Subject: Two-station tablet disintegration tester, 300 a year

Hello,

We lease test equipment to pharmaceutical laboratories and pay for every repair ourselves. We need a benchtop tablet disintegration tester with two stations, each with its own timer, and would take 300 a year.

Each station moves a pharmacopoeia basket (88 to 92 mm across, 0.5 kg loaded, hung by a 3 mm wire hook) up and down in a vessel of about one litre: 55 mm of travel, 30 cycles a minute. When the time is up, the basket must rise at least 40 mm above the top of its stroke and stay there, even with the power off. Staff watch the tablets from the front.

The vessels stand in a warm water bath of at most 10 litres, drained through a 13 mm hose. Our own immersion heater goes in at the right-hand end. It needs a clear opening of 70 x 90 mm and clamps to an upright 15 to 25 mm thick.

The bench space is 600 mm wide, 450 deep and 700 high, with everything that sticks out. Two people carry the tester, so 30 kg dry is the limit. It runs eight hours a day, 250 days a year, on 230 V, and gets splashed with warm water and dilute acid. It must meet IEC 61010-1, and a hand caught by a moving part may feel 100 N at most.

Our technician should be able to exchange the works of one station on site within 30 minutes, without adjusting anything. We want one spare that fits either station.

We are aiming at a price of 3,500 euros. We understand that you have machining, electronics assembly, sheet metal, plastics fabrication and painting in house, with the usual suppliers for castings, mouldings, springs, extrusions, forgings and plating.

Please send us a proposal.

Kind regards,
Head of Equipment

---

## What each station must do

The basket needs 55 mm of stroke and at least 40 mm more at the end. I design for 10 N at the hook, twice the 0.5 kg basket. At eight hours a day a station makes 30 x 60 x 8 x 250 = 3.6 million cycles a year, so a wearing part must be cheap or quick to exchange.

## Stroke and lift-out from one motor

| Option | For | Against |
|---|---|---|
| Screw and stepper, about 100 mm travel | any motion | 7.2 million reversals a year on the nut; must hold the load unpowered |
| 27.5 mm crank plus a second lifting motor | simple stroke | two motors and two gearboxes a station |
| One crank with rollers at 27.5 and 75 mm | one motor, one small solenoid | a sliding roller to latch |

I take the third; the price aim rules out the second motor. The lift roller hides in the crank during the test. At the end a solenoid lifts a spring tongue, which pushes the roller's tappet out. The basket then rises 75 - 27.5 = 47.5 mm above its stroke, and the worm gear holds it. At the next start a fixed wedge pushes the tappet home.

A connecting rod could press the arm down on a hand with 1.8 N m / 0.0275 m = 65 N at mid-stroke, and far more near the dead centres. So the arm only rests on the roller through a runner, and its weight brings it down. The stroke's peak acceleration is 0.0275 x 3.14² = 0.27 m/s², far below gravity, so the arm follows.

The crank sweeps 172 mm and the stations are 146 mm apart, so the cranks turn in planes from front to back.

## Carrying a basket 205 mm in front of its guide

A 12 mm rod slides in two sintered bronze bushes, 121 mm between their middles. The design load puts 10 x 205 / 121 = 17 N on each. At a friction of 0.1 that costs 3.4 N, and the arm still falls freely. Ball guides would run more easily but cost more and dislike acid vapour.

A straight arm would take 130 mm from the 135 mm guide tube. The arm is therefore cranked upward inside the column. The parked rod ends 601 mm above the bench, inside a 690 mm housing.

A ball bearing on the beam runs in a grooved acetal rail and stops the rod turning. Its 0.2 mm of play, 90 mm from the rod, becomes about 0.5 mm at the basket.

## Torque, and a hand in the way

The carrier weighs about 0.62 kg. With 10 N on the hook that makes 16 N, or about 19.5 N on the way up with the friction in the bushes:

- Stroke: 19.5 x 0.0275 = 0.54 N m.
- Lift: 19.5 x 0.075 = 1.5 N m; an estimated 1.7 as the lift roller takes over.
- Motor: 1.8 N m rated, 2.1 at the current limit.

The crank's hub runs in its own 6804 ball bearing, 34.5 mm from the rollers, which takes part of the bending off the gearbox shaft.

The runner hangs from the beam on two sprung screws, 130 mm apart. Each spring is preloaded to 1.46 N/mm x 10 mm = 14.6 N. With the stroke roller 27.5 mm off centre, the nearer spring yields at 14.6 x 130 / 92.5 = 20.5 N, only 5% above the design load's 19.5 N, which a spring's tolerance can use up. With the 0.5 kg basket's 13 N the stroke stays rigid. The parked arm stands 82 mm below the head. A 100 mm fist closes the springs by 100 - 82 = 18 mm and feels 2 x 1.46 x 28 = 82 N at most, still to be tested. A column 60 mm lower would leave only 22 mm. A fist would then close the springs to their 28 mm stop, where they push with 2 x 1.46 x 38 = 111 N, over the 100 N limit even less about 10 N for the weight of arm and basket. Past the stop nothing yields; now only something thicker than 82 + 28 = 110 mm gets that far. A forearm, reckoned at 120 mm, can, unless the motor stalls first, so a guard there has to be worked out before release.

## Bath and vessels

The bath is 6 mm acrylic, so the tablets are seen from the front. Filled to its line without vessels, it holds 430 x 174 x 111 mm = 8.3 litres. A moulded tank needs a large tool for 300 a year; bent and cemented sheet needs only a form.

The vessels justify a mould: 600 a year plus breakages, in a round shape with a foot that cut and bent sheet cannot give. Their bore of 102 to 106 mm leaves 5 mm round a 92 mm basket. The round bottom has no corner to hold residue. A disc on the floor centres each foot, and two pegs under the bath set it in the base.

## Materials and processes at 300 a year

| Pieces | Material | Process and what it asks |
|---|---|---|
| Base, column, head, rear cover | DC01 steel, 1.2 to 2.7 mm | laser, brake, powder; bends stop short of corners |
| Drive plate | aluminium 5052 | laser; both rebates milled in one set-up |
| Foot, shelf, bearing bracket, crank, beam | aluminium 6061-T6 | milled from bar; all but the bracket are also drilled from the side |
| Guide tube, cam disc | aluminium 6061-T6 | turned; one reamed bore for both bushes |
| Carrier rod, tappet, axles | stainless 303 | turned; rod ground |
| Arm, basket holder | stainless 304 | laser; holder turned |
| Tongue | stainless spring steel 301 | laser, flat |
| Runner, rail, wedge, spring seats | acetal | milled; seats turned |
| Mains, solenoid, switch and plug brackets | galvanised DX51D | laser, brake |
| Bath | acrylic | laser, hot bend, annealed, cemented |
| Vessels | copolyester | injection moulding; draft 0.5° outside, 1° inside |

Castings would save milling on the drive, but their tools don't suit 600 sets a year and this price.

Bought: worm motors, solenoids, microswitches, bearings, bushes, 24 V supply, inlet, rocker switch, ball valve and displays.

## Wiring that stays still

Both motors and solenoids draw about 2 x (0.6 + 0.5) A x 26 V = 57 W from a 108 W enclosed supply, trimmed to 26 V. Each station has its own timer board and one keyed eight-way plug at its drive. No wire moves. Mains cores are double-insulated and clamped beside inlet and supply. The stop key cuts the motor bridge by wire, and the rocker cuts both poles of the mains.

## Assembly, and exchanging a drive

Each drive is built on its plate, complete but for the basket holder. It slides in from the rear until two slots in its rail pass over pins in the column wall; these set the arm true to its slot. Three screws from above hold it down. Supply, head, harness and rear cover follow, then the bath.

For an exchange the technician removes the rear cover with its earth wire and the basket holder, unplugs the drive, takes off its earth wire and three screws, and draws it out. Both stations use the same drive.

## Check against the brief

- **Space:** met in depth with an angled mains plug, as 55 mm are left behind the tester. Not shown in width: the hose's bend and the heater's clamp must fit in the 61 mm left, or the hose tail must become an elbow; 539 x 395 x 690 mm over hose tail, heater post and screw heads.
- **Mass:** about 29 kg dry by the volumes drawn; to be weighed.
- **Stroke:** met, 55 mm. **Rate:** 30 a minute, to be tested.
- **Lift:** 47.5 mm with the crank at its top, as both are drawn, held by the worm. It stays above 40 mm only if the crank stops within 25° of the top, as 75 x (1 - cos 25°) = 7 mm; 28° would leave only 38.7 mm. At 180° a second, 25° pass in 0.14 s. The controller must therefore time each crank from the park switch's edge and brake it at the top, which isn't programmed yet. The run-on must be tested, and that the unpowered worm holds 16 N x 75 mm x sin 25° = 0.5 N m.
- **Basket:** 0.5 kg met on torque, as the lift takes 13 x 0.075 = 1.0 N m of the rated 1.8; the design load's estimated 1.7 must be measured; 3 mm hook fits the holder's 3.2 mm groove.
- **Separate timers and view from the front:** met by a board and display for each station, still to be programmed, and by the clear bath and vessels.
- **Bath:** met, 8.3 litres.
- **Drain:** met, with a 13 mm hose tail. The bore begins level with the bath's floor, as the valve's thread sits in a 14 mm boss outside the end wall. With the thread inside the wall the bore would begin 16 mm higher, and 430 x 174 x 16 mm = 1.2 litres would stay behind until the bath is lifted off. The thicker boss costs 8 mm of width.
- **Heater:** met; 76 x 102 mm clear, upright 21 mm thick above the wall.
- **Vessel:** about 1.2 litres to the brim. With 164 mm of depth and a round bottom it misses the pharmacopoeia's beaker form (138 to 160 mm high), so laboratories must accept it. The buyer must be asked before the mould is ordered. The hanger must keep the basket above the narrowing bottom.
- **Trapped hand:** 82 N at most on a 100 mm fist by the sum above; to be tested. **IEC 61010-1, splashes:** to be tested. The basket holder is 304 like the arm, as 303 resists acid less well.
- **Duty:** to be tested; motor brushes and cam switches wear first, so their makers' rated lives must be set against 2,000 hours and 3.6 million turns a year.
- **30-minute exchange:** to be tested, also that another motor parks without adjustment; pins and preset switches do the rest. **One spare for either station:** met.
- **Price:** not costed; this must be done before the proposal. One motor a station, identical drives and the fabricated bath serve it.

Weak spots: nothing senses the tappet or arm, so a failed lift-out goes unnoticed by the controller; a switch at the raised arm must be added. The tongue only just pushes the tappet its full way, which needs testing with worn grease. There is no separate emergency stop; the risk assessment must show whether the stop key will do.

The model that follows has the round vessel, not one in the beaker's form. Next:

1. Measure the force on a fist between arm and head, and work out the guard against a trapped forearm. Both hold up the release.
2. Program the parking and measure where both cranks stop. This holds it up too.
3. Put the vessel's form to the buyer. The vessel's mould waits for this.

design.py (build123d, millimetres) builds the pieces and their assembly, and ends with product, the parts list, where each made piece names the folder of its shop programs. Its other words: bodies: what moves as one, the first standing still; joins: how the copies of a body hold; joints: a tree, each at 0 in the pose drawn; stops: copies that meet at the end of a range; followers: pushed along until they touch; springs: their two ends; cables: drawn only; order: each copy with the way it comes from, and how far; show: about six seconds of the product at work; limbs: a latch, tab or flap that bends as part of its piece; yearly: how many are made in a year; spec: the ratings, loads, sizes and flows of such a product; drives: what moves each axis; tools: tool points with their payload. Part 1 of 3:

FILE: design.py
"""Two-station tablet disintegration tester: housing, two crank drives with lift-out, timers and water bath."""
import math

from build123d import *


# ---- Housing: x = 0 in the middle, y = 0 on the column's front
WIDTH = 430
FOOT_D, FOOT_H, FOOT_STUD = 25, 15, 12  # the short stud: the base is too low for 18
BASE_TOP, BASE_FRONT, BASE_REAR = 35, -194, 200
BASE_T, BASE_R = 2.66, 2.66  # sheet and inside bend radius
BOSS_D, BOSS_H = 15.5, BASE_TOP - FOOT_H - BASE_T
FEET = [(x, y) for x in (-(WIDTH - FOOT_D) / 2, (WIDTH - FOOT_D) / 2) for y in (BASE_FRONT + FOOT_D / 2, BASE_REAR - FOOT_D / 2)]
DEPTH, SEAM_Z, TOP_Z = 198, 532, 690  # the head stands 82 above the parked arm, so that a fist only closes the runner's springs
COLUMN_H = SEAM_Z - BASE_TOP
COLUMN_T, COLUMN_R = 1.9, 3
FLANGE, FLANGE_X = 26, 199  # inward flanges and the line of their screws
FLANGE_HOLES = [(x, y) for x in (-FLANGE_X, FLANGE_X) for y in (45, 155)]
RELIEF, CORNER_GAP = 1.5, 0.7  # bends and skirts stop this short of a corner
STATIONS = (-131, 15)
SLOT_W, SLOT_Z = 8, (310, 458)
GUARD_W, GUARD_T, GUARD_SLIT, GUARD_RIM = 26, 6, 7, 8  # foam behind the slots; it clears the arm, which must fall freely
WALL_PIN_D, WALL_PIN_L, WALL_PIN_FLANGE = 6, 12, (7.5, 0.8)  # two inside the front wall set each drive true to its slot
HEAD_T, HEAD_R, HEAD_H = 1.52, 2, TOP_Z - SEAM_Z
HEAD_FRONT, PANEL_LEAN, NOSE_H = -23, 15, 15
NOSE_Y = HEAD_FRONT - (HEAD_H - NOSE_H) * math.tan(math.radians(PANEL_LEAN))
HEAD_LIP = 18  # rear lip
COVER_W, COVER_Z, COVER_T = 416, (38, 684), 1.21
COVER_COLUMN = [(x, z) for x in (-FLANGE_X, FLANGE_X) for z in (70, 255, 440)]
COVER_HEAD = [(x, 645) for x in (-FLANGE_X, FLANGE_X)]
VENT, VENT_PITCH, VENTS, VENT_Z = (4, 40), 14, 14, (90, 605)
POCKET, POCKET_AT, POCKET_MOUTH, FILM_T = (114, 99), (84, 618), 13, 0.3

# ---- Panel: x across, y up the slope from its top edge, z outward
PANEL_NORMAL = (0, -math.cos(math.radians(PANEL_LEAN)), math.sin(math.radians(PANEL_LEAN)))
HEAD_PANEL = Plane((0, HEAD_FRONT, HEAD_H), x_dir=(1, 0, 0), z_dir=PANEL_NORMAL)
OVERLAY, OVERLAY_Y, OVERLAY_T = (413, 132), -73, FILM_T
WINDOW, WINDOW_Y = (66, 21), -43
PANE, PANE_T = (80, 36), 2  # the overlay is sealed to it all round
KEY_D, KEY_PITCH, KEY_Y = 16, 19.2, -103.4
KEY_RIM, KEY_PROUD, KEY_TRAVEL = 1.8, 0.5, 0.3  # each key is a ring embossed in the unbroken film; its middle lies on the switch
KEYS = [((column - 1.5) * KEY_PITCH, KEY_Y + (0.5 - row) * KEY_PITCH) for row in range(2) for column in range(4)]
ROCKER_AT, ROCKER_RIM, ROCKER_CUT = (141, -42.5), (30, 31), (22, 28.7)
ROCKER_DEPTH, ROCKER_TAB, ROCKER_TABS = 17, 9, [(-5.5, 0), (5.5, 0), (-5.5, -10), (5.5, -10)]
ROCKER_PLUG = (21, 20, 22)  # one shrouded housing holds all four mains cores
BOARD, BOARD_Y, BOARD_T, BOARD_GAP = (110, 116), -74, 1.6, 10
BOARD_HOLES = [(x, y) for x in (-48, 48) for y in (-52, -8, 52)]
BOARD_KEYS = [(x, y - BOARD_Y) for x, y in KEYS]
TACT, TACT_BODY, TACT_H, TACT_HOLE = 12, 3.5, 10, 1.2
TACT_PINS = [(x, y) for x in (-6.25, 6.25) for y in (-2.5, 2.5)]
LCD, LCD_T, LCD_LIFT, LCD_Y = (72, 27), 2.8, 4.7, WINDOW_Y - BOARD_Y
LCD_PINS = [((k - 7.5) * 2.54, -LCD[1] / 2 - 1.27) for k in range(16)]
FRAME, FRAME_H, FRAME_SCREWS = (90, 38), BOARD_GAP - PANE_T, [(-41, 0), (41, 0)]  # on the board: it carries glass and pane
FRAME_POCKET, FRAME_LEDGE, FRAME_R = (74, 32), 4, 3.5
PLUG_PITCH, SOCKET_H, PLUG_H = 2.5, 7, 10  # JST XH
SOCKETS = {2: (-28, 53), 8: (22, 53)}  # ways: place on the board's back
PIN_HOLE = 1
PLUG_GRIP = 0.04  # each plug is so much tight in its socket or on its tabs

# ---- Drive: x = 0 on the carrier rod, y = z = 0 on the crank's axis
CRANK_Y, CRANK_Z = 105, 140
STROKE_R, LIFT_R = 27.5, 75  # 55 mm stroke, 102.5 mm with the lift-out
ARM_DROP = (0, 0)  # both arms are parked, with their cranks at the top
CRANK_ANGLE = [math.degrees(math.acos(1 - drop / LIFT_R)) for drop in ARM_DROP]
ROLLER_BORE, ROLLER_D, ROLLER_W, ROLLER_RING = 5, 16, 5, 8.5  # bearing 625
AXLE_D = 4.98
AXLE_HEAD, AXLE_HEAD_H, AXLE_SEAT, AXLE_RELIEF, AXLE_L, AXLE_SLOT = 8, 2, 4.8, 1.6, 12, 1
AXLE_THREAD = 9  # depth of the holes that take an axle
CRANK_X, CRANK_T, CRANK_W, CRANK_TIP = 9.5, 22, 25, 86
BEARING_BORE, BEARING_D, BEARING_W, BEARING_RING = 20, 32, 7, 23.8  # bearing 6804 carries the crank
HUB_D, HUB_H, ROLLER_BOSS_D, ROLLER_BOSS_H = BEARING_BORE - 0.03, 20, 8, 4  # the hub is bonded in its bearing, and reaches into the plate
SET_SCREW, SET_SCREW_L, SET_SCREW_Z = 5, 6, 34.5
SHAFT_D, BORE_D, BORE_LEAD = 8, 8.03, 0.4
TAPPET_D, TAPPET_HEAD, TAPPET_HEAD_H = 7.98, 14, 2.5
TAPPET_L, TAPPET_TRAVEL, TAPPET_SPARE = CRANK_T + ROLLER_BOSS_H, ROLLER_BOSS_H + ROLLER_W, 1.5  # it may go this much past home, and stays latched
RECESS_D, RECESS_H = 18, ROLLER_W + TAPPET_SPARE
DETENT_Z, DETENT_DEPTH, DETENT_GROOVE = 14, 0.3, 3
DETENT_OUT = DETENT_Z + ROLLER_BOSS_H
DETENT_HOME = (DETENT_OUT - TAPPET_TRAVEL - TAPPET_SPARE, DETENT_OUT - TAPPET_TRAVEL)
PLUNGER_L, PLUNGER_BALL, PLUNGER_STROKE, PLUNGER_GAP = 7, 1.5, 0.4, 0.05  # the gap is set by the detent's own thread
RUNNER_Z, RUNNER_L, RUNNER_H, RUNNER_BOSS = LIFT_R + ROLLER_D / 2, 157, 10, 13  # the rollers run under it; it hangs from the beam on two sprung screws
SPRING_Y, SPRING_D, SPRING_WIRE, SPRING_COILS, SPRING_FREE = (-65, 65), 12, 1.2, 11.5, 59  # 1.46 N/mm; fitted, 14.6 N each: the stroke stays rigid under 20 N
SPRING_PILOT, SEAT_T, SEAT_H, SEAT_BORE = 9.2, 1.5, 8, 5.3
BOLT_D, BOLT_L, BOLT_HEAD, BOLT_THREAD, BOLT_NECK = 5, 50, (9, 4), 8, 2  # shoulder screw 5 x 50, M4
BEAM, BEAM_Y, BEAM_BORE, BEAM_SLOT, BEAM_SLOT_Y = 12.5, (-87, 78), 9, (10.5, 5.1), 67.25  # the slots let the runner rock 12 degrees each way
BEAM_Z = RUNNER_Z + RUNNER_H + RUNNER_BOSS + BOLT_L - BEAM
SPRING_L = BEAM_Z - SEAT_T - RUNNER_Z - RUNNER_H
RUNNER_TRAVEL = SPRING_L - RUNNER_BOSS - SEAT_H  # boss meets seat before the spring is solid
OVERRUN, UNDERRUN = 2, 20  # room past the top, and under the stroke for the springs to catch a dropped arm
SHIM_T, PRESS = 0.5, 0.03  # the bushes are sold so much over their H7 seat, and go in on a sizing mandrel
ROD_D, ROD_L, SPIGOT_D, SPIGOT_L, PIN_D, PIN_L, PIN_Z = 11.96, 305, 7.98, 8, 3, 12, 4.5
ROD_FLAT, ROD_SCREW, ROD_SCREWS = 36, 5, (8, 28)
BUSH_BORE, BUSH_D, BUSH_L, BUSH_FLANGE, BUSH_FLANGE_H = 12, 18, 20, 24, 3
TUBE_D, TUBE_L, TUBE_PILOT, TUBE_FLANGE, TUBE_FLANGE_H, TUBE_PCD = 26, 135, 25.96, 46, 6, 36
TUBE_SCREWS = [(TUBE_PCD / 2 * math.cos(math.radians(a)), TUBE_PCD / 2 * math.sin(math.radians(a))) for a in (45, 135, 225, 315)]
PLATE_X, PLATE_T, PLATE_Y, PLATE_LIFT, PLATE_CORNER = 47, 6.35, (-102, 88), 0.5, 58  # the plate stands on its foot, clear of the base
REBATE, PLATE_TOE = 1, -24  # foot and shelf each lie in a rebate of the plate, against its shoulder
PLATE_BACK, FLOOR_Z, SOLE_T, SOLE_Y, SOLE_SCREWS = PLATE_X + PLATE_T, BASE_TOP - CRANK_Z, 11, (-75, PLATE_Y[1]), (-62, 4, 70)
SHELF_Z, SHELF_T, SHELF_W, SHELF_SCREWS = BEAM_Z + BEAM + OVERRUN + BUSH_FLANGE_H, 14, 60, (-20, 0, 20)
EDGE_THREAD, EDGE_R = 13, 3  # depth of the M5 holes in foot and shelf; their free corners
PLATE_NUTS, PLATE_HOLE, EARTH_DRIVE = [(-15, -62), (24, -62), (24, 70)], 6.6, (68, -40)  # screwed down from above
BRIDGE_X, BRIDGE_W, BRIDGE_FLAT, BRIDGE_LIP, BRIDGE_HOLE, BRIDGE_SEAT = CRANK_X + CRANK_T + 1.5, 42, 22, 1, 29.5, BEARING_D - 0.02  # the bearing bracket; its seat is N7
BRIDGE_R, BRIDGE_ANGLE, BRIDGE_LEG, BRIDGE_GAP = 32, 35, 13, 52  # its legs stand aslant, clear of the gearbox, its screws and the set screw's key
BRIDGE_T, BRIDGE_H = BRIDGE_LIP + BEARING_W, PLATE_X - BRIDGE_X
RAIL_X, RAIL_Z, RAIL_T, RAIL_SCREWS = (-16, PLATE_X), (0, 154), 14, (35, 77, 119)  # screwed to the plate; it ends under the splash guard
RAIL_Y, GROOVE_W, GROOVE_H, GROOVE_R = PLATE_Y[0] + RAIL_T / 2, 16.2, 7.5, 6
GROOVE_Z = BEAM_Z + (BEAM - ROLLER_D) / 2 - LIFT_R - STROKE_R - UNDERRUN  # its lower end; it is open above
WALL_PINS, PIN_SLOT = [(30, 14), (30, 140)], (8, 6.1)
WEDGE_LAND = 7.7  # it leaves the tappet 0.2 past home: the crank may lie 1.1 further in or 1.3 further out
WEDGE = [(-18, 18), (WEDGE_LAND, 18), (WEDGE_LAND, 24), (-3.5, 64), (-3.5, 86), (-18, 86)]
WEDGE_H, WEDGE_SCREWS = 53, [(-10.5, 30), (-10.5, 74)]
PLASTIC_THREAD = 13  # depth of the M4 holes in rail and wedge
TONGUE_T, TONGUE_W, TONGUE_Y, TONGUE_ROOT, TONGUE_Z = 0.38, 20, (-45, 30), 10, -68
TONGUE_SCREWS = [(20, -5), (20, 5)]
GEARBOX, GEARBOX_END, MOTOR_D, MOTOR_L, SHAFT_OUT, SHAFT_BACK = (58, 40, 33), 18, 31.5, 52, 15, 15
MOTOR_HOLES, MOTOR_TAG, SHAFT_FLAT = [(x, y) for x in (-35, 13) for y in (-15, 15)], 10.4, 12
SHAFT_SEAT = PLATE_BACK - SHAFT_OUT - CRANK_X  # floor of the crank's blind bore: it stops on the shaft's end
SOLENOID, SOLENOID_T, SOLENOID_AXIS, SOLENOID_ENDS = (39, 28, 24), 1.6, 13.1, (-30.5, 35.5)  # pin and plunger end here when it is on
SOLENOID_STROKE, SOLENOID_GAP = 9, 2  # of its 10; the pin rests this far behind the tongue
SOLENOID_AT, SOLENOID_HOLES, SOLENOID_LEADS = (-22, -66), (-10, 10), (16.4, 14.4)
SOLENOID_X, SOLENOID_Y = PLATE_X + SOLENOID_GAP - SOLENOID_ENDS[0] - SOLENOID_STROKE, SOLENOID_AT[0] + SOLENOID_AXIS
BRACKET_T, BRACKET_R, BRACKET_W, BRACKET_FOOT, BRACKET_SCREW, BRACKET_HOLES = 2.28, 2, 30, 26, 17, (-8, 8)
BRACKET_STOP, SWITCH_SHIFT = 19, 1  # the tab behind the plunger; how far the switches can be set each way
CAM_D, CAM_T, CAM_FLAT = 26, 6.4, 10.4  # two tracks, each so wide
CAM_X = PLATE_BACK + GEARBOX[2] + SHAFT_BACK - 2 * CAM_T
SWITCH, SWITCH_BELOW, SWITCH_HOLES, SWITCH_TAGS = (19.8, 10.2, 6.4), 2.9, (-4.75, 4.75), (-8, 0.8, 8)
LEVER_HINGE, LEVER_L, LEVER_RISE, LEVER_ROLLER, LEVER_FREE, LEVER_PRESS = (-8.6, 7.6), 16, 3.4, 4.8, 12.5, 9  # pressed midway between its switching point and its stop
LEVER_TIP = Vector(*LEVER_HINGE) + Vector(LEVER_L, LEVER_RISE).rotate(Axis.Z, LEVER_FREE - LEVER_PRESS)
SWITCH_Y, SWITCH_Z, SWITCH_WEB, SWITCH_EDGE = (CAM_D + LEVER_ROLLER) / 2 + LEVER_TIP.Y, LEVER_TIP.X, 48, 21.5
LINK, LINK_PITCH, LINK_AT = (10, 18, 22), 4.2, (19, 58, 80)  # the socket that unplugs a drive; its place from the web's back
LINK_FLANGE, LINK_WELL, LINK_PLUG_H = 2, 9, 12
LINK_PINS = [((k % 2 - 0.5) * LINK_PITCH, (k // 2 - 1.5) * LINK_PITCH) for k in range(8)]
LINK_BRACKET, LINK_BRACKET_T, LINK_SCREWS = (33, 38, 26), 1.52, [(-13, -18), (13, -18)]

# ---- Arm
ARM_T, ARM_H, ARM_REACH, ARM_Z = 4.76, 15, 110, 435
ARM_RISE = CRANK_Z + BEAM_Z + BEAM + ROD_L - ROD_FLAT - ARM_Z  # cranked up to the rod's top
ARM_KNEE, ARM_NECK, ARM_TAIL = (-77, -63), (-22, -18), 8
HOLDER_Y, HOLDER_COLLAR, HOLDER_NECK, HOLDER_DISC = -100, (9, 2), (8, 9), (15, 13.5)  # diameter, where it ends
HOLDER_GROOVE = (6, 5.2)  # keeps a 3 mm hook over the vessel's axis
HOOK_Z = (HOLDER_COLLAR[1] + HOLDER_GROOVE[1]) / 2
HOLDER_THREAD = 6.5

# ---- Mains bracket and supply
MAINS_X, MAINS_Y, MAINS_H, MAINS_FOOT, MAINS_WING = 186, (40, 197.5), 230, 30, 48  # the right drive slides out past the wing
MAINS_NUTS = [(168, 60), (168, 160)]
INLET_AT, INLET_CUT, INLET_FLANGE, INLET_SCREWS, INLET_DEPTH = (160, 75), (27.5, 32), (50, 36), (-20, 20), 24  # IEC 60320 C14, on its side
INLET_PINS = [(-7, 3), (7, 3), (0, 7)]
SUPPLY, SUPPLY_AT, SUPPLY_STEP, SUPPLY_PITCH = (129, 97, 30), (98, 150), 17, 9.5
SUPPLY_HOLES, SUPPLY_THREAD = [(x, y) for x in (-52.5, 52.5) for y in (-38.5, 38.5)], 2  # no screw may reach deeper
SUPPLY_ENDS = [-SUPPLY[1] / 2 + 3 + (k + 0.5) * SUPPLY_PITCH for k in range(7)]
EARTH_MAINS = [(172, 112 + 16 * k) for k in range(5)]  # a stud for each wire: inlet, base, supply, cover, column
EARTH_BASE, EARTH_COVER, EARTH_COLUMN, EARTH_Y = (150, 100), (120, 290), 330, 100
EARTH_DRIVES = [(x + 88, 140) for x in STATIONS]  # in the base, beside each drive
LUG_T, LUG_L, LUG_AXIS, LOCK_T = 0.8, 16, 2.2, 0.5
CLIP, CLIP_H, CLIP_WAY = 20, 14, 10
HARNESS_X, HARNESS_Y, POWER_X, CLIP_Z, MAINS_CLIP_Y, HEAD_CLIP = ARM_T + PLATE_BACK + LINK_AT[0], (50, 130), 100, (320, 480), 150, (45, 600)
P_CLIP_D, P_CLIP_W, P_CLIP_T, P_CLIP_GAP, P_CLIP_SCREW, P_CLIP_END = 6, 10, 1.2, 0.2, 11, 16
P_CLIPS = [(153.5, 108), (62, 250)]  # they hold the mains cores next to the inlet and to the supply's terminals

# ---- Bath: y = 0 in its middle
BATH_Y, BATH_L, BATH_W, BATH_H, WALL, BATH_R, END_PROUD, END_R = HOLDER_Y, 442, 186, 160, 6, 10, 1, 8
FILL_X, FILL_Z, FILL_W, ENGRAVED = (110, 198), 117, 0.6, 0.3  # the line on the front to which the bath is filled, without its vessels
LEDGE_W, LEDGE_T, LID_T, LID_SCREWS = 18, 10, 5, (-192, 0, 192)
LEDGE_Y = BATH_W / 2 - WALL - LEDGE_W / 2
HEATER_X, HEATER_Y, HEATER_W = 139, -17, 102
POST_W, POST_T, POST_Z = 36, 15, (112, 213)
VESSELS, LID_HOLE = [x + ARM_T / 2 + HOOK_Z for x in STATIONS], 110  # under the basket's hook
VESSEL_D, VESSEL_H, VESSEL_WALL, VESSEL_FLANGE, VESSEL_FOOT, VESSEL_LIFT = 108, 203, 3, 135, 42, 36
VESSEL_DRAFT, CORE_DRAFT = 0.5, 1  # outside and inside
VESSEL_BEAD = (4, 1)  # round the flange's edge: width, height
CENTRING_D, CENTRING_H, CENTRING_LEAD = 37, 6, 2  # on the bath's floor, inside each vessel's foot
PEG_D, PEG_H, PEG_LEAD, PEG_HOLE = 14, 6, 2, 14.6  # under the bath, in holes of the base
DRAIN_AT, DRAIN_D, DRAIN_FLANGE, DRAIN_FLANGE_H, DRAIN_L, DRAIN_THREAD = (-50, 10), 13, 32, 14, 5.5, 11  # the bore's lower edge is level with the floor
G38, G38_PITCH = 16.662, 1.337  # pipe thread G3/8, ISO 228
GASKET_D, GASKET_T, GASKET_SET = 22, 2, 1.6  # squeezed by a fifth
VALVE_AF, VALVE_ENDS, VALVE_MALE, VALVE_BORE, VALVE_BALL, VALVE_NECK = 22, (-19, 10.5), 11, 8, 11.2, 14

# ---- Fasteners
PITCH = {2: 0.4, 3: 0.5, 4: 0.7, 5: 0.8, 6: 1}
CLEAR = {2: 2.4, 3: 3.4, 4: 4.5, 5: 5.5}
CLINCH = {3: (4.2, 6.3, 1.5), 4: (5.4, 7.9, 2), 5: (6.4, 8.7, 2)}  # shank, body, height
CAP = {2: 3.8, 3: 5.5, 4: 7, 5: 8.5}  # ISO 4762 heads
SINK = {3: 6.72, 4: 8.96}  # ISO 10642 heads
WASHER_T = 0.8  # ISO 7089 M4
UP, DOWN = (Align.CENTER, Align.CENTER, Align.MIN), (Align.CENTER, Align.CENTER, Align.MAX)
X, Y, Z = Vector(1, 0, 0), Vector(0, 1, 0), Vector(0, 0, 1)


def at(origin, z_dir, x_dir=None):
    """A place whose z points along z_dir."""
    return Plane(origin, x_dir=x_dir or (Y if abs(Vector(z_dir).X) > 0.5 else X), z_dir=z_dir).location


def outline(plane, points, radii=()):
    """A closed outline; radii: (corner, radius) pairs."""
    with BuildSketch() as sketch:
        Polygon(*points, align=None)
        for corner, radius in radii:
            fillet(sketch.vertices().sort_by_distance(Vector(*corner))[0], radius)
    return plane * sketch.sketch


def beside(points, t):
    """The line that runs t to the left of a polyline."""
    ways = [(Vector(*b) - Vector(*a)).normalized() for a, b in zip(points, points[1:])]
    lefts = [Z.cross(way) for way in (ways[0], *ways, ways[-1])]
    return [tuple(Vector(*p) + (a + b) * (t / (1 + a.dot(b))))[:2] for p, a, b in zip(points, lefts, lefts[1:])]


def folded(plane, points, t, r):
    """The section of a bent sheet whose metal lies to the left of the points; r is the inside radius."""
    other, radii = beside(points, t), []
    for a, b, c, inner in zip(points, points[1:], points[2:], other[1:]):
        left = (Vector(*b) - Vector(*a)).cross(Vector(*c) - Vector(*b)).Z > 0
        radii += [(b, r + t * left), (inner, r + t * (not left))]
    return outline(plane, [*points, *other[::-1]], radii)


def block(x, y, z):
    """A box between two values on each axis."""
    return Solid.make_box(*(abs(b - a) for a, b in (x, y, z)), Plane((min(x), min(y), min(z))))


def tapped(d, depth):
    """A blind tapped hole down from z = 0, drilled three pitches deeper."""
    core, deep = (d - PITCH[d]) / 2, depth + 3 * PITCH[d]
    with BuildPart() as hole:
        revolve(outline(Plane.XZ, [(0, 0), (0, -deep - 0.6 * core), (core, -deep), (core, -depth), (d / 2, -depth), (d / 2, 0)]), Axis.Z)
    return hole.part


# ---- Housing

DRIVE_NUTS = [(station + ARM_T + x, CRANK_Y + y) for station in STATIONS for x, y in PLATE_NUTS]


def make_base():
    side, bend, low = WIDTH / 2, BASE_T + BASE_R, FOOT_H - BASE_TOP
    stop = bend + RELIEF
    with BuildPart() as base:
        extrude(folded(Plane.XZ.offset(-BASE_FRONT - stop), [(side, low), (side, 0), (-side, 0), (-side, low)], BASE_T, BASE_R), BASE_REAR - BASE_FRONT - 2 * stop, dir=Y)
        extrude(folded(Plane.YZ.offset(stop - side), [(BASE_REAR, low), (BASE_REAR, 0), (BASE_FRONT, 0), (BASE_FRONT, low)], BASE_T, BASE_R), WIDTH - 2 * stop, dir=X)
        for y in (BASE_FRONT, BASE_REAR - BASE_T):  # the skirts run on to close the corners
            add(block((-side, side), (y, y + BASE_T), (low, -bend)))
        for x in (-side, side - BASE_T):
            add(block((x, x + BASE_T), (BASE_FRONT + BASE_T + CORNER_GAP, BASE_REAR - BASE_T - CORNER_GAP), (low, -bend)))
        with Locations(*DRIVE_NUTS):
            Hole(CLINCH[5][0] / 2)
        with Locations(*[(x, BATH_Y) for x in VESSELS]):
            Hole(PEG_HOLE / 2)
        with Locations(*FLANGE_HOLES):
            Hole(CLEAR[5] / 2)
        with Locations(*MAINS_NUTS):
            Hole(CLEAR[4] / 2)
        with Locations(EARTH_BASE, *EARTH_DRIVES):
            Hole(2)
    return base.part


def make_foot_boss():
    with BuildPart() as boss:
        Cylinder(BOSS_D / 2, BOSS_H, align=UP)
        chamfer(boss.edges().filter_by(GeomType.CIRCLE), 0.5)
        Hole(3)
    return boss.part


def make_column():
    side, bend = WIDTH / 2, COLUMN_T + COLUMN_R
    stop, lip = bend + RELIEF, side - FLANGE
    with BuildPart() as column:
        extrude(folded(Plane.XY.offset(stop), [(-lip, DEPTH), (-side, DEPTH), (-side, 0), (side, 0), (side, DEPTH), (lip, DEPTH)], COLUMN_T, COLUMN_R), COLUMN_H - 2 * stop, dir=Z)
        add(block((bend - side, side - bend), (0, COLUMN_T), (0, COLUMN_H)))
        flanges = extrude(folded(Plane.XZ.offset(-stop), [(lip, 0), (side, 0), (side, COLUMN_H), (lip, COLUMN_H)], COLUMN_T, COLUMN_R), DEPTH - 2 * stop, dir=Y)
        mirror(flanges, Plane.YZ)
        with BuildSketch(Plane.XZ):
            with Locations(*[(x, sum(SLOT_Z) / 2 - BASE_TOP) for x in STATIONS]):
                SlotOverall(SLOT_Z[1] - SLOT_Z[0], SLOT_W, rotation=90)
        extrude(amount=-COLUMN_T, mode=Mode.SUBTRACT)
        with Locations(*[(x, y, COLUMN_T) for x, y in FLANGE_HOLES]):
            Hole(CLINCH[5][0] / 2, COLUMN_T)
        with Locations(*[(x, y, COLUMN_H) for x, y in FLANGE_HOLES]):
            Hole(CLEAR[4] / 2, COLUMN_T)
        with Locations(Pos(FLANGE_X, EARTH_Y, COLUMN_H), at((FLANGE_X, DEPTH, EARTH_COLUMN - BASE_TOP), Y)):
            Hole(2, COLUMN_T)
        with Locations(*[at((x, DEPTH, z - BASE_TOP), Y) for x, z in COVER_COLUMN]):
            Hole(CLINCH[4][0] / 2, COLUMN_T)
    return column.part


def make_splash_guard():
    long = SLOT_Z[1] - SLOT_Z[0]
    with BuildPart() as guard:
        with BuildSketch():
            RectangleRounded(GUARD_W, long + 2 * GUARD_RIM, 3)
            SlotOverall(long, GUARD_SLIT, rotation=90, mode=Mode.SUBTRACT)
        extrude(amount=GUARD_T)
    return guard.part


HEAD_LINE = [(DEPTH, HEAD_H - HEAD_LIP), (DEPTH, HEAD_H), (HEAD_FRONT, HEAD_H), (NOSE_Y, NOSE_H), (NOSE_Y, 0), (COLUMN_T, 0)]


def make_head_shell():
    with BuildPart() as shell:
        extrude(folded(Plane.YZ.offset(-WIDTH / 2), HEAD_LINE, HEAD_T, HEAD_R), WIDTH, dir=X)
        with BuildSketch(HEAD_PANEL):
            with Locations(*[(x, 0) for x in STATIONS]):
                with Locations((0, WINDOW_Y)):
                    RectangleRounded(PANE[0] + 0.6, PANE[1] + 0.6, 1)
                with Locations(*KEYS):
                    Circle(KEY_D / 2)
                with Locations(*[(x, y + BOARD_Y) for x, y in BOARD_HOLES]):
                    Circle(CLINCH[3][0] / 2)
            with Locations(ROCKER_AT):
                Rectangle(*ROCKER_CUT)
        extrude(amount=-HEAD_T, mode=Mode.SUBTRACT)
    return shell.part


def make_head_side_right():
    """Its outer face is x = 0."""
    inner, bend = beside(HEAD_LINE, HEAD_T), HEAD_T + HEAD_R
    stop, front, top = bend + RELIEF, COLUMN_T + COLUMN_R, HEAD_H - HEAD_LIP - RELIEF
    with BuildPart() as side:
        edge = [*inner, (COLUMN_T, stop), (DEPTH - stop, stop), (DEPTH - stop, HEAD_H - HEAD_LIP)]
        extrude(outline(Plane.YZ, edge, [(corner, HEAD_R) for corner in inner[1:-1]]), HEAD_T, dir=-X)
        extrude(folded(Plane.XZ.offset(-front), [(-FLANGE, 0), (0, 0), (0, 2 * stop)], HEAD_T, HEAD_R), DEPTH - stop - front, dir=Y)
        extrude(folded(Plane.XY.offset(stop), [(0, DEPTH - 2 * stop), (0, DEPTH), (-FLANGE, DEPTH)], HEAD_T, HEAD_R), top - stop, dir=Z)
        with Locations(*[(x - WIDTH / 2, y, HEAD_T) for x, y in FLANGE_HOLES if x > 0], *[at((x - WIDTH / 2, DEPTH, z - SEAM_Z), Y) for x, z in COVER_HEAD if x > 0]):
            Hole(CLINCH[4][0] / 2, HEAD_T)
        with Locations((FLANGE_X - WIDTH / 2, EARTH_Y, HEAD_T)):
            Hole(2, HEAD_T)
    return side.part


def make_head_side_left():
    right = make_head_side_right()
    with BuildPart() as side:
        mirror(right, Plane.YZ)
    return side.part


def make_rear_cover():
    """Lies flat: its y is the height above the bench, its z points into the column."""
    with BuildPart() as cover:
        with BuildSketch():
            with Locations((0, sum(COVER_Z) / 2)):
                RectangleRounded(COVER_W, COVER_Z[1] - COVER_Z[0], 3)
            with Locations(*COVER_COLUMN, *COVER_HEAD):
                Circle(CLEAR[5] / 2, mode=Mode.SUBTRACT)
            with Locations(EARTH_COVER):
                Circle(2, mode=Mode.SUBTRACT)
            with Locations(INLET_AT):
                RectangleRounded(INLET_FLANGE[1] + 2, INLET_FLANGE[0] + 2, 2, mode=Mode.SUBTRACT)
            with Locations(*[(0, z) for z in VENT_Z]), GridLocations(VENT_PITCH, 0, VENTS, 1):
                SlotOverall(VENT[1], VENT[0], rotation=90, mode=Mode.SUBTRACT)
        extrude(amount=COVER_T)
    return cover.part


def make_document_pocket():
    with BuildPart() as pocket:
        with BuildSketch():
            RectangleRounded(*POCKET, 7)
        extrude(amount=FILM_T)
    return pocket.part


def make_pocket_front():
    """It ends under the pocket's mouth."""
    back = make_document_pocket()
    with BuildPart() as front:
        add(back)
        split(bisect_by=Plane.XZ.offset(POCKET_MOUTH - POCKET[1] / 2), keep=Keep.TOP)
    return front.part


def make_mains_bracket():
    """Stands on z = 0 with the back of its web on x = 0."""
    stop = BRACKET_T + BRACKET_R + RELIEF
    with BuildPart() as bracket:
        extrude(folded(Plane.XZ.offset(-MAINS_Y[0]), [(-MAINS_FOOT, 0), (0, 0), (0, MAINS_H)], BRACKET_T, BRACKET_R), MAINS_Y[1] - stop - MAINS_Y[0], dir=Y)
        extrude(folded(Plane.XY.offset(stop), [(0, MAINS_Y[1] - 2 * stop), (0, MAINS_Y[1]), (-MAINS_WING, MAINS_Y[1])], BRACKET_T, BRACKET_R), MAINS_H - stop, dir=Z)
        with Locations(*[(x - MAINS_X, y, BRACKET_T) for x, y in MAINS_NUTS]):
            Hole(CLINCH[4][0] / 2, BRACKET_T)
        with Locations(*[at((0, SUPPLY_AT[0] + y, SUPPLY_AT[1] - BASE_TOP + z), X) for z, y in SUPPLY_HOLES]):
            Hole(CLEAR[3] / 2, BRACKET_T)
        with Locations(*[at((0, y + P_CLIP_SCREW, z - BASE_TOP), X) for y, z in P_CLIPS]):
            Hole(CLINCH[4][0] / 2, BRACKET_T)
        with BuildSketch(Plane((-MAINS_X, MAINS_Y[1], -BASE_TOP), x_dir=X, z_dir=-Y)):
            with Locations(INLET_AT):
                RectangleRounded(*INLET_CUT, 2, rotation=90)
                with Locations(*[(0, z) for z in INLET_SCREWS]):
                    Circle(CLINCH[3][0] / 2)
            with Locations(*EARTH_MAINS):
                Circle(2)
        extrude(amount=BRACKET_T, mode=Mode.SUBTRACT)
    return bracket.part


# ---- Panel

def overlay_blank():
    with BuildPart() as blank:
        with BuildSketch():
            with Locations((0, OVERLAY_Y)):
                RectangleRounded(*OVERLAY, 1)
            with Locations(*[(x, WINDOW_Y) for x in STATIONS]):
                Rectangle(*WINDOW, mode=Mode.SUBTRACT)
            with Locations(ROCKER_AT):
                Rectangle(ROCKER_CUT[0] + 1, ROCKER_CUT[1] + 1.2, mode=Mode.SUBTRACT)
        extrude(amount=OVERLAY_T)
    return blank.part


def key_rims(face):
    """The ridge round each key, on the film's back (0) or front (1); its flanks rise at 45 degrees."""
    inset = (1 - face) * OVERLAY_T * math.tan(math.radians(45 / 2))
    inner, outer = KEY_D / 2 - KEY_RIM + inset, KEY_D / 2 - inset
    with BuildPart() as rim:
        revolve(outline(Plane.XZ, [(inner, 0), (outer, 0), (outer - KEY_PROUD, KEY_PROUD), (inner + KEY_PROUD, KEY_PROUD)]), Axis.Z)
    with BuildPart() as rims:
        with Locations(*[(station + x, y, face * OVERLAY_T) for station in STATIONS for x, y in KEYS]):
            add(rim.part)
    return rims.part


def make_overlay():
    """Self-adhesive, except under the keys."""
    blank, front, back = overlay_blank(), key_rims(1), key_rims(0)
    with BuildPart() as overlay:
        add(blank)
        add(front)
        add(back, mode=Mode.SUBTRACT)
    return overlay.part


def make_display_window():
    with BuildPart() as window:
        with BuildSketch():
            RectangleRounded(*PANE, 1)
        extrude(amount=PANE_T)
    return window.part


def make_display_frame():
    """Stands on the board: the glass is taped to its two ledges, the pane lies on its rim."""
    with BuildPart() as frame:
        with BuildSketch():
            RectangleRounded(*FRAME, 2)
            RectangleRounded(FRAME_POCKET[0] - 2 * FRAME_LEDGE, FRAME_POCKET[1], FRAME_R, mode=Mode.SUBTRACT)
        extrude(amount=FRAME_H)
        with BuildSketch(Plane.XY.offset(LCD_LIFT)):
            RectangleRounded(*FRAME_POCKET, FRAME_R)
        extrude(amount=FRAME_H, mode=Mode.SUBTRACT)
        with Locations(*FRAME_SCREWS):
            Hole(1.5)
    return frame.part


FRAME_HOLES = [(x, y + LCD_Y) for x, y in FRAME_SCREWS]


def socket_pins(ways):
    return [((k - (ways - 1) / 2) * PLUG_PITCH, 0) for k in range(ways)]


def make_timer_board():
    with BuildPart() as board:
        with BuildSketch():
            RectangleRounded(*BOARD, 2)
            with Locations(*BOARD_HOLES, *FRAME_HOLES):
                Circle(1.6, mode=Mode.SUBTRACT)
            with Locations(*[(x, y + LCD_Y) for x, y in LCD_PINS], *[(x + u, y) for ways, (x, y) in SOCKETS.items() for u, _ in socket_pins(ways)]):
                Circle(PIN_HOLE / 2, mode=Mode.SUBTRACT)
            with Locations(*BOARD_KEYS), Locations(*TACT_PINS):
                Circle(TACT_HOLE / 2, mode=Mode.SUBTRACT)
        extrude(amount=BOARD_T)
    return board.part


# ---- Drive

SOLENOID_FOOT = [(SOLENOID_Y + BRACKET_SCREW, SOLENOID_AT[1] + z) for z in BRACKET_HOLES]
SWITCH_FOOT = [(SWITCH_WEB + BRACKET_SCREW, SWITCH_Z + z) for z in BRACKET_HOLES]
LINK_FOOT = [(LINK_AT[1] + y, LINK_AT[2] + z) for y, z in LINK_SCREWS]
WEB_THREADS = [*SOLENOID_FOOT, *SWITCH_FOOT, *LINK_FOOT, *[(y, TONGUE_Z + z) for y, z in TONGUE_SCREWS]]
BRIDGE_FEET = [tuple(Vector(u, 0).rotate(Axis.Z, BRIDGE_ANGLE))[:2] for u in (-BRIDGE_R, BRIDGE_R)]
WEB_HOLES = [*[(y, -x) for x, y in MOTOR_HOLES], *[(RAIL_Y, z) for z in RAIL_SCREWS], *BRIDGE_FEET]
WEB_SCREWS = [*[(y, FLOOR_Z + SOLE_T / 2) for y in SOLE_SCREWS], *[(y, SHELF_Z + SHELF_T / 2) for y in SHELF_SCREWS]]
REBATES = [(FLOOR_Z, FLOOR_Z + SOLE_T), (SHELF_Z, SHELF_Z + SHELF_T)]


def drive_blank():
    """The drive plate as the laser cuts it."""
    (front, rear), low, top, side = PLATE_Y, FLOOR_Z + PLATE_LIFT, SHELF_Z + SHELF_T, SHELF_W / 2
    edge = [(SOLE_Y[0], low), (rear, low), (rear, top - PLATE_CORNER), (side, top), (-side, top), (front, RAIL_Z[1]), (front, RAIL_Z[0]), (SOLE_Y[0], RAIL_Z[0] + front - SOLE_Y[0])]
    with BuildPart() as blank:
        extrude(outline(Plane.YZ.offset(PLATE_X), edge, [(corner, EDGE_R) for corner in edge]), PLATE_T, dir=X)
        with BuildSketch(Plane.YZ.offset(PLATE_X)):
            Circle(BEARING_BORE / 2 + 1)
            with Locations((SOLENOID_Y - SOLENOID[2] / 2, SOLENOID_AT[1])):
                RectangleRounded(SOLENOID[2] + 2, SOLENOID[1] + 2, 1.5)
        extrude(amount=PLATE_T, mode=Mode.SUBTRACT)
    return blank.part


def make_drive_plate():
    blank = drive_blank()
    with BuildPart() as plate:
        add(blank)
        for rebate in REBATES:
            add(block((PLATE_X, PLATE_X + REBATE), PLATE_Y, rebate), mode=Mode.SUBTRACT)
        with BuildSketch(Plane.YZ.offset(PLATE_X)):
            for places, d in ((WEB_HOLES, CLEAR[4]), (WEB_SCREWS, CLEAR[5]), (WEB_THREADS, 3), ([EARTH_DRIVE], 4)):
                with Locations(*places):
                    Circle(d / 2)
        extrude(amount=PLATE_T, mode=Mode.SUBTRACT)
    return plate.part


def edge_screwed(span, t, screws):
    """A flat piece on z = 0 whose edge is screwed into a rebate of the drive plate."""
    with BuildPart() as piece:
        add(block((PLATE_TOE, PLATE_X + REBATE), span, (0, t)))
        fillet(piece.edges().filter_by(Axis.Z).group_by(Axis.X)[0], EDGE_R)
        with Locations(*[at((PLATE_X + REBATE, y, t / 2), X) for y in screws]):
            add(tapped(5, EDGE_THREAD), mode=Mode.SUBTRACT)
    return piece.part


def make_drive_foot():
    plain = edge_screwed(SOLE_Y, SOLE_T, SOLE_SCREWS)
    with BuildPart() as foot:
        add(plain)
        with Locations(*PLATE_NUTS):
            Hole(PLATE_HOLE / 2)
        with Locations(*[at((x, y, 0), -Z) for x, y in WEDGE_SCREWS]):
            CounterSinkHole(CLEAR[4] / 2, SINK[4] / 2, SOLE_T, 90)
    return foot.part


def make_shelf():
    plain = edge_screwed((-SHELF_W / 2, SHELF_W / 2), SHELF_T, SHELF_SCREWS)
    with BuildPart() as shelf:
        add(plain)
        with Locations((0, 0, SHELF_T)):
            CounterSinkHole(TUBE_D / 2, TUBE_D / 2 + BORE_LEAD, SHELF_T, 90)
        with Locations(*TUBE_SCREWS):
            Hole(2)
    return shelf.part


def make_bearing_bracket():
    """z from the face next to the crank; its two legs stand on the drive plate."""
    end, side, flat, tip = BRIDGE_R + BRIDGE_LEG / 2, BRIDGE_W / 2, BRIDGE_FLAT / 2, BRIDGE_LEG / 2
    half = [(end, -tip), (end, tip), (flat, side), (-flat, side)]
    edge = [*half, *[(-x, -y) for x, y in half]]
    with BuildPart() as bracket:
        extrude(outline(Plane.XY, edge, [(corner, EDGE_R) for corner in edge]), BRIDGE_H, dir=Z)
        with Locations((0, 0, BRIDGE_T)):
            Box(BRIDGE_GAP, BRIDGE_W, BRIDGE_H, align=UP, mode=Mode.SUBTRACT)
            CounterBoreHole(BRIDGE_HOLE / 2, BRIDGE_SEAT / 2, BEARING_W)
            CounterSinkHole(BRIDGE_SEAT / 2, BRIDGE_SEAT / 2 + BORE_LEAD, BEARING_W, 90)
        with Locations((-BRIDGE_R, 0), (BRIDGE_R, 0)):
            Hole(2)
    return bracket.part


def make_crank():
    """z along the shaft from the rollers' face, x toward the rollers."""
    with BuildPart() as crank:
        with BuildSketch():
            Circle(CRANK_TIP)
            Rectangle(2 * CRANK_TIP, CRANK_W, mode=Mode.INTERSECT)
        extrude(amount=CRANK_T)
        Cylinder(HUB_D / 2, CRANK_T + HUB_H, align=UP)
        chamfer(crank.edges().group_by(Axis.Z)[-1], BORE_LEAD)
        with Locations((STROKE_R, 0)):
            Cylinder(ROLLER_BOSS_D / 2, ROLLER_BOSS_H, align=DOWN)
        with Locations((0, 0, CRANK_T + HUB_H)):
            CounterSinkHole(BORE_D / 2, BORE_D / 2 + BORE_LEAD, CRANK_T + HUB_H - SHAFT_SEAT, 90)
        with Locations((LIFT_R, 0)):
            Hole(BORE_D / 2)
            Cylinder(RECESS_D / 2, RECESS_H, align=UP, mode=Mode.SUBTRACT)
        with Locations(at((STROKE_R, 0, -ROLLER_BOSS_H), -Z)):
            add(tapped(4, AXLE_THREAD), mode=Mode.SUBTRACT)
        with Locations(at((0, 0, SET_SCREW_Z), -Y)):  # set screw
            Cylinder(SET_SCREW / 2, CRANK_W / 2, align=UP, mode=Mode.SUBTRACT)
        with Locations(at((LIFT_R, 0, DETENT_Z), -Y)):  # ball plunger
            Cylinder(1.5, CRANK_W / 2, align=UP, mode=Mode.SUBTRACT)
    return crank.part


def make_roller_axle():
    """Its head bears on z = 0."""
    neck = -AXLE_SEAT - AXLE_RELIEF
    with BuildPart() as axle:
        revolve(outline(Plane.XZ, [(0, -AXLE_L), (1.5, -AXLE_L), (2, 0.5 - AXLE_L), (2, neck), (1.5, neck), (1.5, -AXLE_SEAT), (AXLE_D / 2 - 0.2, -AXLE_SEAT), (AXLE_D / 2, 0.2 - AXLE_SEAT),
                                   (AXLE_D / 2, 0), (AXLE_HEAD / 2, 0), (AXLE_HEAD / 2, AXLE_HEAD_H - 0.8), (AXLE_HEAD / 2 - 0.8, AXLE_HEAD_H), (0, AXLE_HEAD_H)]), Axis.Z)
        with Locations((0, 0, AXLE_HEAD_H)):
            Box(AXLE_HEAD, 1.2, AXLE_SLOT, align=DOWN, mode=Mode.SUBTRACT)
    return axle.part


def make_tappet():
    """z from the end that carries the lift roller. Shank and head, and the tongue that pushes it, are greased with PTFE grease."""
    groove = (TAPPET_D + DETENT_GROOVE) / 2 - DETENT_DEPTH
    with BuildPart() as tappet:
        Cylinder(TAPPET_D / 2, TAPPET_L, align=UP)
        with Locations((0, 0, TAPPET_L)):
            Cylinder(TAPPET_HEAD / 2, TAPPET_HEAD_H, align=UP)
        chamfer(tappet.edges().group_by(Axis.Z)[0], 0.3)
        chamfer(tappet.edges().group_by(Axis.Z)[-1], 1)
        with BuildSketch(Plane.XZ):
            with Locations((groove, DETENT_OUT)):
                Circle(DETENT_GROOVE / 2)
            with Locations((groove, sum(DETENT_HOME) / 2)):
                SlotCenterToCenter(TAPPET_SPARE, DETENT_GROOVE, rotation=90)
        revolve(axis=Axis.Z, mode=Mode.SUBTRACT)
        with Locations(Rot(180, 0, 0)):
            add(tapped(4, AXLE_THREAD), mode=Mode.SUBTRACT)
    return tappet.part


def make_runner():
    """Its running face is z = 0; a boss at each end centres a spring and takes a shoulder screw."""
    bosses = [(0, y, RUNNER_H + RUNNER_BOSS) for y in SPRING_Y]
    with BuildPart() as runner:
        Box(BEAM, RUNNER_L, RUNNER_H, align=UP)
        with Locations(*bosses):
            Cylinder(SPRING_PILOT / 2, RUNNER_BOSS, align=DOWN)
        chamfer(runner.edges().group_by(Axis.Z)[-1], BORE_LEAD)
        with Locations(*bosses):
            add(tapped(4, PLASTIC_THREAD), mode=Mode.SUBTRACT)
    return runner.part


def make_runner_spring():
    return make_ring(SPRING_D - 2 * SPRING_WIRE, SPRING_D, SPRING_L)


def make_spring_seat():
    """Its flange bears under the beam at z = 0, and bridges the slot."""
    with BuildPart() as seat:
        Cylinder(SPRING_D / 2, SEAT_T, align=UP)
        Cylinder(SPRING_PILOT / 2, SEAT_T + SEAT_H, align=UP)
        chamfer(seat.edges().group_by(Axis.Z)[-1], BORE_LEAD)
        Hole(SEAT_BORE / 2)
    return seat.part


def make_beam():
    """Its underside is z = 0."""
    with BuildPart() as beam:
        add(block((-BEAM / 2, BEAM / 2), BEAM_Y, (0, BEAM)))
        with BuildSketch():
            with Locations((0, -BEAM_SLOT_Y), (0, BEAM_SLOT_Y)):
                SlotOverall(*BEAM_SLOT, rotation=90)
        extrude(amount=BEAM, mode=Mode.SUBTRACT)
        with Locations((0, 0, BEAM)):
            Hole(4, BEAM_BORE)
            Hole(3.9, BEAM_BORE + 1)
        with Locations(at((0, 0, BEAM - PIN_Z), X)):
            Hole(PIN_D / 2)
        with Locations(at((0, BEAM_Y[0], BEAM / 2), -Y)):
            add(tapped(4, AXLE_THREAD), mode=Mode.SUBTRACT)
    return beam.part


def make_carrier_rod():
    """Its shoulder is z = 0."""
    with BuildPart() as rod:
        Cylinder(ROD_D / 2, ROD_L, align=UP)
        Cylinder(SPIGOT_D / 2, SPIGOT_L, align=DOWN)
        chamfer(rod.edges().filter_by(GeomType.CIRCLE).filter_by(lambda e: abs(e.center().Z) > 1 or e.radius > SPIGOT_D / 2 + 1), 0.5)
        add(block((-ROD_D, -ARM_T / 2), (-ROD_D, ROD_D), (ROD_L - ROD_FLAT, ROD_L)), mode=Mode.SUBTRACT)
        with Locations(*[at((0, 0, ROD_L - ROD_FLAT + z), X) for z in ROD_SCREWS]):
            Hole(ROD_SCREW / 2)
        with Locations(at((0, 0, -PIN_Z), X)):
            Hole(PIN_D / 2)
    return rod.part


def make_guide_tube():
    """One reamed bore takes both bushes."""
    with BuildPart() as tube:
        Cylinder(TUBE_PILOT / 2, SHELF_T, align=UP)
        with Locations((0, 0, SHELF_T)):
            Cylinder(TUBE_FLANGE / 2, TUBE_FLANGE_H, align=UP)
            Cylinder(TUBE_D / 2, TUBE_L - SHELF_T, align=UP)
        Hole(BUSH_D / 2)
        chamfer(tube.edges().group_by(Axis.Z)[0] + tube.edges().group_by(Axis.Z)[-1], 0.5)
        with Locations(*TUBE_SCREWS):
            Hole(CLEAR[4] / 2)
    return tube.part


def make_guide_rail():
    """Its groove looks toward +y; its two slots go over the pins in the column."""
    with BuildPart() as rail:
        add(block(RAIL_X, (-RAIL_T / 2, RAIL_T / 2), RAIL_Z))
        with BuildSketch(Plane.XZ.offset(-RAIL_T / 2)):
            with Locations((0, GROOVE_Z)):
                RectangleRounded(GROOVE_W, RAIL_Z[1] + GROOVE_W - GROOVE_Z, GROOVE_R, align=(Align.CENTER, Align.MIN))
        extrude(amount=GROOVE_H, mode=Mode.SUBTRACT)
        with BuildSketch(Plane.XZ):
            with Locations(*WALL_PINS):
                SlotOverall(*PIN_SLOT, rotation=90)
        extrude(amount=RAIL_T, both=True, mode=Mode.SUBTRACT)
        with Locations(*[at((RAIL_X[1], 0, z), X) for z in RAIL_SCREWS]):
            add(tapped(4, PLASTIC_THREAD), mode=Mode.SUBTRACT)
    return rail.part


def make_reset_wedge():
    with BuildPart() as wedge:
        extrude(outline(Plane.XY, WEDGE), WEDGE_H, dir=Z)
        with Locations(*[at((x, y, 0), -Z) for x, y in WEDGE_SCREWS]):
            add(tapped(4, PLASTIC_THREAD), mode=Mode.SUBTRACT)
    return wedge.part


def make_tongue():
    with BuildPart() as tongue:
        with BuildSketch():
            with Locations((sum(TONGUE_Y) / 2, 0)):
                RectangleRounded(TONGUE_Y[1] - TONGUE_Y[0], TONGUE_W, 2)
            with Locations(*TONGUE_SCREWS):
                Circle(CLEAR[3] / 2, mode=Mode.SUBTRACT)
        extrude(amount=TONGUE_T)
    return tongue.part

def make_solenoid_bracket():
    """Its foot lies on x = 0, the solenoid under y = 0; the tab at its end stops the plunger."""
    middle = SOLENOID_X - PLATE_BACK
    stop = middle + SOLENOID_ENDS[1] + SOLENOID_STROKE
    with BuildPart() as bracket:
        extrude(folded(Plane.XY, [(0, BRACKET_FOOT), (0, 0), (stop, 0), (stop, -BRACKET_STOP)], BRACKET_T, BRACKET_R), BRACKET_W / 2, both=True)
        with Locations(*[at((middle + x, 0, 0), -Y) for x in SOLENOID_HOLES], *[at((0, BRACKET_SCREW, z), -X) for z in BRACKET_HOLES]):
            Hole(CLEAR[3] / 2, BRACKET_T)
    return bracket.part


def make_switch_bracket():
    """Its foot lies on x = 0; y from the shaft."""
    rise = CAM_X - PLATE_BACK - BRACKET_T
    with BuildPart() as bracket:
        extrude(folded(Plane.XY, [(0, SWITCH_WEB + BRACKET_FOOT), (0, SWITCH_WEB), (rise, SWITCH_WEB), (rise, SWITCH_EDGE)], BRACKET_T, BRACKET_R), BRACKET_W / 2, both=True)
        with BuildSketch(Plane.YZ):
            with Locations(*[(SWITCH_WEB + BRACKET_SCREW, z) for z in BRACKET_HOLES]):
                SlotCenterToCenter(2 * SWITCH_SHIFT, CLEAR[3])
        extrude(amount=BRACKET_T, mode=Mode.SUBTRACT)
        with Locations(*[at((rise, SWITCH_Y, z), -X) for z in SWITCH_HOLES]):
            Hole(1, BRACKET_T)
    return bracket.part


def make_plug_bracket():
    """Its foot lies on x = 0, the socket's flange on z = 0."""
    reach, wide, foot = LINK_BRACKET
    with BuildPart() as bracket:
        extrude(folded(Plane.XZ, [(reach, 0), (0, 0), (0, -foot)], LINK_BRACKET_T, BRACKET_R), wide / 2, both=True)
        with Locations((LINK_AT[0], 0)):
            Box(LINK[0] + 0.4, LINK[1] + 0.4, LINK_BRACKET_T, align=DOWN, mode=Mode.SUBTRACT)
        with Locations(*[at((0, y, z), -X) for y, z in LINK_SCREWS]):
            Hole(CLEAR[3] / 2, LINK_BRACKET_T)
    return bracket.part


def make_cam_disc():
    """Park track, then timing track, a quarter turn later; each switch lets go on its flat. The set screw on the shaft's flat clocks both."""
    with BuildPart() as cam:
        Cylinder(CAM_D / 2, 2 * CAM_T, align=UP)
        add(block((CAM_FLAT, CAM_D), (-CAM_D, CAM_D), (0, CAM_T)), mode=Mode.SUBTRACT)
        add(block((-CAM_D, CAM_D), (CAM_FLAT, CAM_D), (CAM_T, 2 * CAM_T)), mode=Mode.SUBTRACT)
        Hole(BORE_D / 2)
        with Locations(at((0, 0, CAM_T / 2), X)):
            Cylinder(1.5, CAM_FLAT, align=UP, mode=Mode.SUBTRACT)
    return cam.part


def park_press(angle):
    """Degrees by which the park track's flat presses its lever, with the crank so far past the top."""
    facing = Vector(0, -1).rotate(Axis.Z, angle)
    rise = CAM_FLAT + LEVER_ROLLER / 2 - facing.dot(Vector(*LEVER_HINGE) - Vector(SWITCH_Z, SWITCH_Y))
    lever = angle - math.degrees(math.asin(rise / math.hypot(LEVER_L, LEVER_RISE)) + math.atan(LEVER_RISE / LEVER_L))
    return max(LEVER_FREE - lever, 0)


def make_arm():
    """Lies flat: its x runs rearward from the rod, its y up from the lower edge."""
    tip, top = -CRANK_Y - ARM_REACH, ARM_RISE + ROD_FLAT
    edge = [(tip, 0), (ARM_KNEE[1], 0), (ARM_NECK[1], ARM_RISE), (ARM_TAIL, ARM_RISE), (ARM_TAIL, top), (ARM_NECK[0], top), (ARM_KNEE[0], ARM_H), (tip, ARM_H)]
    with BuildPart() as arm:
        extrude(outline(Plane.XY, edge, [*[(edge[k], 1) for k in (0, 3, 4, 7)], *[(edge[k], 6) for k in (1, 2, 5, 6)]]), ARM_T, dir=Z)
        with Locations(*[(0, ARM_RISE + z) for z in ROD_SCREWS]):
            Hole(CLEAR[ROD_SCREW] / 2)
        with Locations((HOLDER_Y - CRANK_Y, ARM_H / 2)):
            Hole(CLEAR[3] / 2)
    return arm.part


def make_basket_holder():
    """Its collar bears on z = 0; the basket's hook drops into the groove beside it."""
    (collar, a), (groove, b), (neck, c), (disc, end) = ((d / 2, z) for d, z in (HOLDER_COLLAR, HOLDER_GROOVE, HOLDER_NECK, HOLDER_DISC))
    with BuildPart() as holder:
        revolve(outline(Plane.XZ, [(0, 0), (collar, 0), (collar, a), (groove, a), (groove, b), (neck, b + neck - groove), (neck, c), (disc, c), (disc, end), (0, end)]), Axis.Z)
        chamfer(holder.edges().group_by(Axis.Z)[-1], 1)
        with Locations(Rot(180, 0, 0)):
            add(tapped(3, HOLDER_THREAD), mode=Mode.SUBTRACT)
    return holder.part


# ---- Bath

def make_tub():
    side = BATH_W / 2
    with BuildPart() as tub:
        extrude(folded(Plane.YZ, [(-side, BATH_H), (-side, 0), (side, 0), (side, BATH_H)], WALL, BATH_R), BATH_L / 2 - WALL, both=True)
        add(block(FILL_X, (-side, ENGRAVED - side), (FILL_Z - FILL_W / 2, FILL_Z + FILL_W / 2)), mode=Mode.SUBTRACT)
    return tub.part


def make_bath_end():
    side = BATH_W / 2 + END_PROUD
    edge = [(-side, 0), (side, 0), (side, BATH_H), (-side, BATH_H)]
    with BuildPart() as end:
        extrude(outline(Plane.XY, edge, [(corner, END_R) for corner in edge[:2]]), WALL, dir=Z)
    return end.part


def make_drain_end():
    plain = make_bath_end()
    with BuildPart() as end:
        add(plain)
        with Locations(DRAIN_AT):
            Hole(DRAIN_D / 2 + 0.1)
    return end.part


def make_ledge():
    with BuildPart() as ledge:
        Box(BATH_L - 2 * WALL, LEDGE_W, LEDGE_T, align=UP)
        with Locations(*[(x, 0) for x in LID_SCREWS]):
            Hole(2)
    return ledge.part


def make_lid():
    with BuildPart() as lid:
        with BuildSketch():
            RectangleRounded(BATH_L, BATH_W + 2 * END_PROUD, 3)
            with Locations((BATH_L / 2, HEATER_Y)):
                RectangleRounded(BATH_L - 2 * HEATER_X, HEATER_W, 3, mode=Mode.SUBTRACT)
            with Locations(*[(x, 0) for x in VESSELS]):
                Circle(LID_HOLE / 2, mode=Mode.SUBTRACT)
            with Locations(*[(x, y) for x in LID_SCREWS for y in (-LEDGE_Y, LEDGE_Y)]):
                Circle(2.5, mode=Mode.SUBTRACT)
        extrude(amount=LID_T)
    return lid.part


def make_heater_post():
    with BuildPart() as post:
        Box(POST_W, POST_Z[1] - POST_Z[0], POST_T, align=(Align.CENTER, Align.MIN, Align.MIN))
    return post.part


def make_heater_pad():
    with BuildPart() as pad:
        Box(POST_W, POST_Z[1] - BATH_H, WALL, align=(Align.CENTER, Align.MIN, Align.MIN))
    return pad.part


def stub(d, height, lead):
    """A short round locator, cemented on z = 0."""
    with BuildPart() as piece:
        Cylinder(d / 2, height, align=UP)
        chamfer(piece.edges().group_by(Axis.Z)[-1], lead)
    return piece.part


def make_centring_disc():
    return stub(CENTRING_D, CENTRING_H, CENTRING_LEAD)


def make_bath_peg():
    return stub(PEG_D, PEG_H, PEG_LEAD)


def make_drain_boss():
    """Its flange is cemented on z = 0; tapped G3/8."""
    with BuildPart() as boss:
        Cylinder(DRAIN_FLANGE / 2, DRAIN_FLANGE_H, align=UP)
        Cylinder(DRAIN_D / 2, DRAIN_L, align=DOWN)
        chamfer(boss.edges().group_by(Axis.Z)[0] + boss.edges().group_by(Axis.Z)[-1], 1)
        with Locations((0, 0, DRAIN_FLANGE_H)):
            CounterBoreHole(VALVE_BORE / 2, G38 / 2, DRAIN_THREAD)
    return boss.part


def make_drain_gasket():
    with BuildPart() as gasket:
        Cylinder(GASKET_D / 2, GASKET_T, align=UP)
        Hole(8.5)
    return gasket.part


def make_vessel():
    """Bore 102 to 106, for a pharmacopoeia basket of 88 to 92."""
    radius, slope = VESSEL_D / 2, math.tan(math.radians(VESSEL_DRAFT))
    centre, under, rim, foot = VESSEL_LIFT + radius, VESSEL_H - VESSEL_WALL, VESSEL_FLANGE / 2, VESSEL_FOOT / 2
    mouth, (wide, bead) = radius + (under - centre) * slope, VESSEL_BEAD

    def bowl(r, top, draft):
        with BuildSketch(Plane.XZ) as half:
            with BuildLine():
                RadiusArc((0, centre - r), (r, centre), -r)
                Polyline((r, centre), (r + (top - centre) * math.tan(math.radians(draft)), top), (0, top), (0, centre - r))
            make_face()
        return half.sketch

    with BuildPart() as vessel:
        revolve(bowl(radius, under, VESSEL_DRAFT), Axis.Z)
        flange = [(0, under), (rim, under), (rim, VESSEL_H + bead), (rim - wide + bead, VESSEL_H + bead), (rim - wide, VESSEL_H), (0, VESSEL_H)]
        revolve(outline(Plane.XZ, flange, [(corner, 1.5) for corner in flange[2:4]]), Axis.Z)
        high = VESSEL_LIFT + 8
        revolve(outline(Plane.XZ, [(foot - 2.2, 0), (foot - 0.4, 0), (foot - 0.4 + high * slope, high), (foot - 2.2 - high * slope, high)]), Axis.Z)
        revolve(bowl(radius - VESSEL_WALL, VESSEL_H, CORE_DRAFT), Axis.Z, mode=Mode.SUBTRACT)
        for z, blend in ((under, 1.5), (VESSEL_H, 3)):  # under the flange, and the lip
            fillet([e for e in vessel.edges().filter_by(GeomType.CIRCLE) if abs(e.arc_center.Z - z) < 0.01 and e.radius < mouth + 0.1], blend)
    return vessel.part
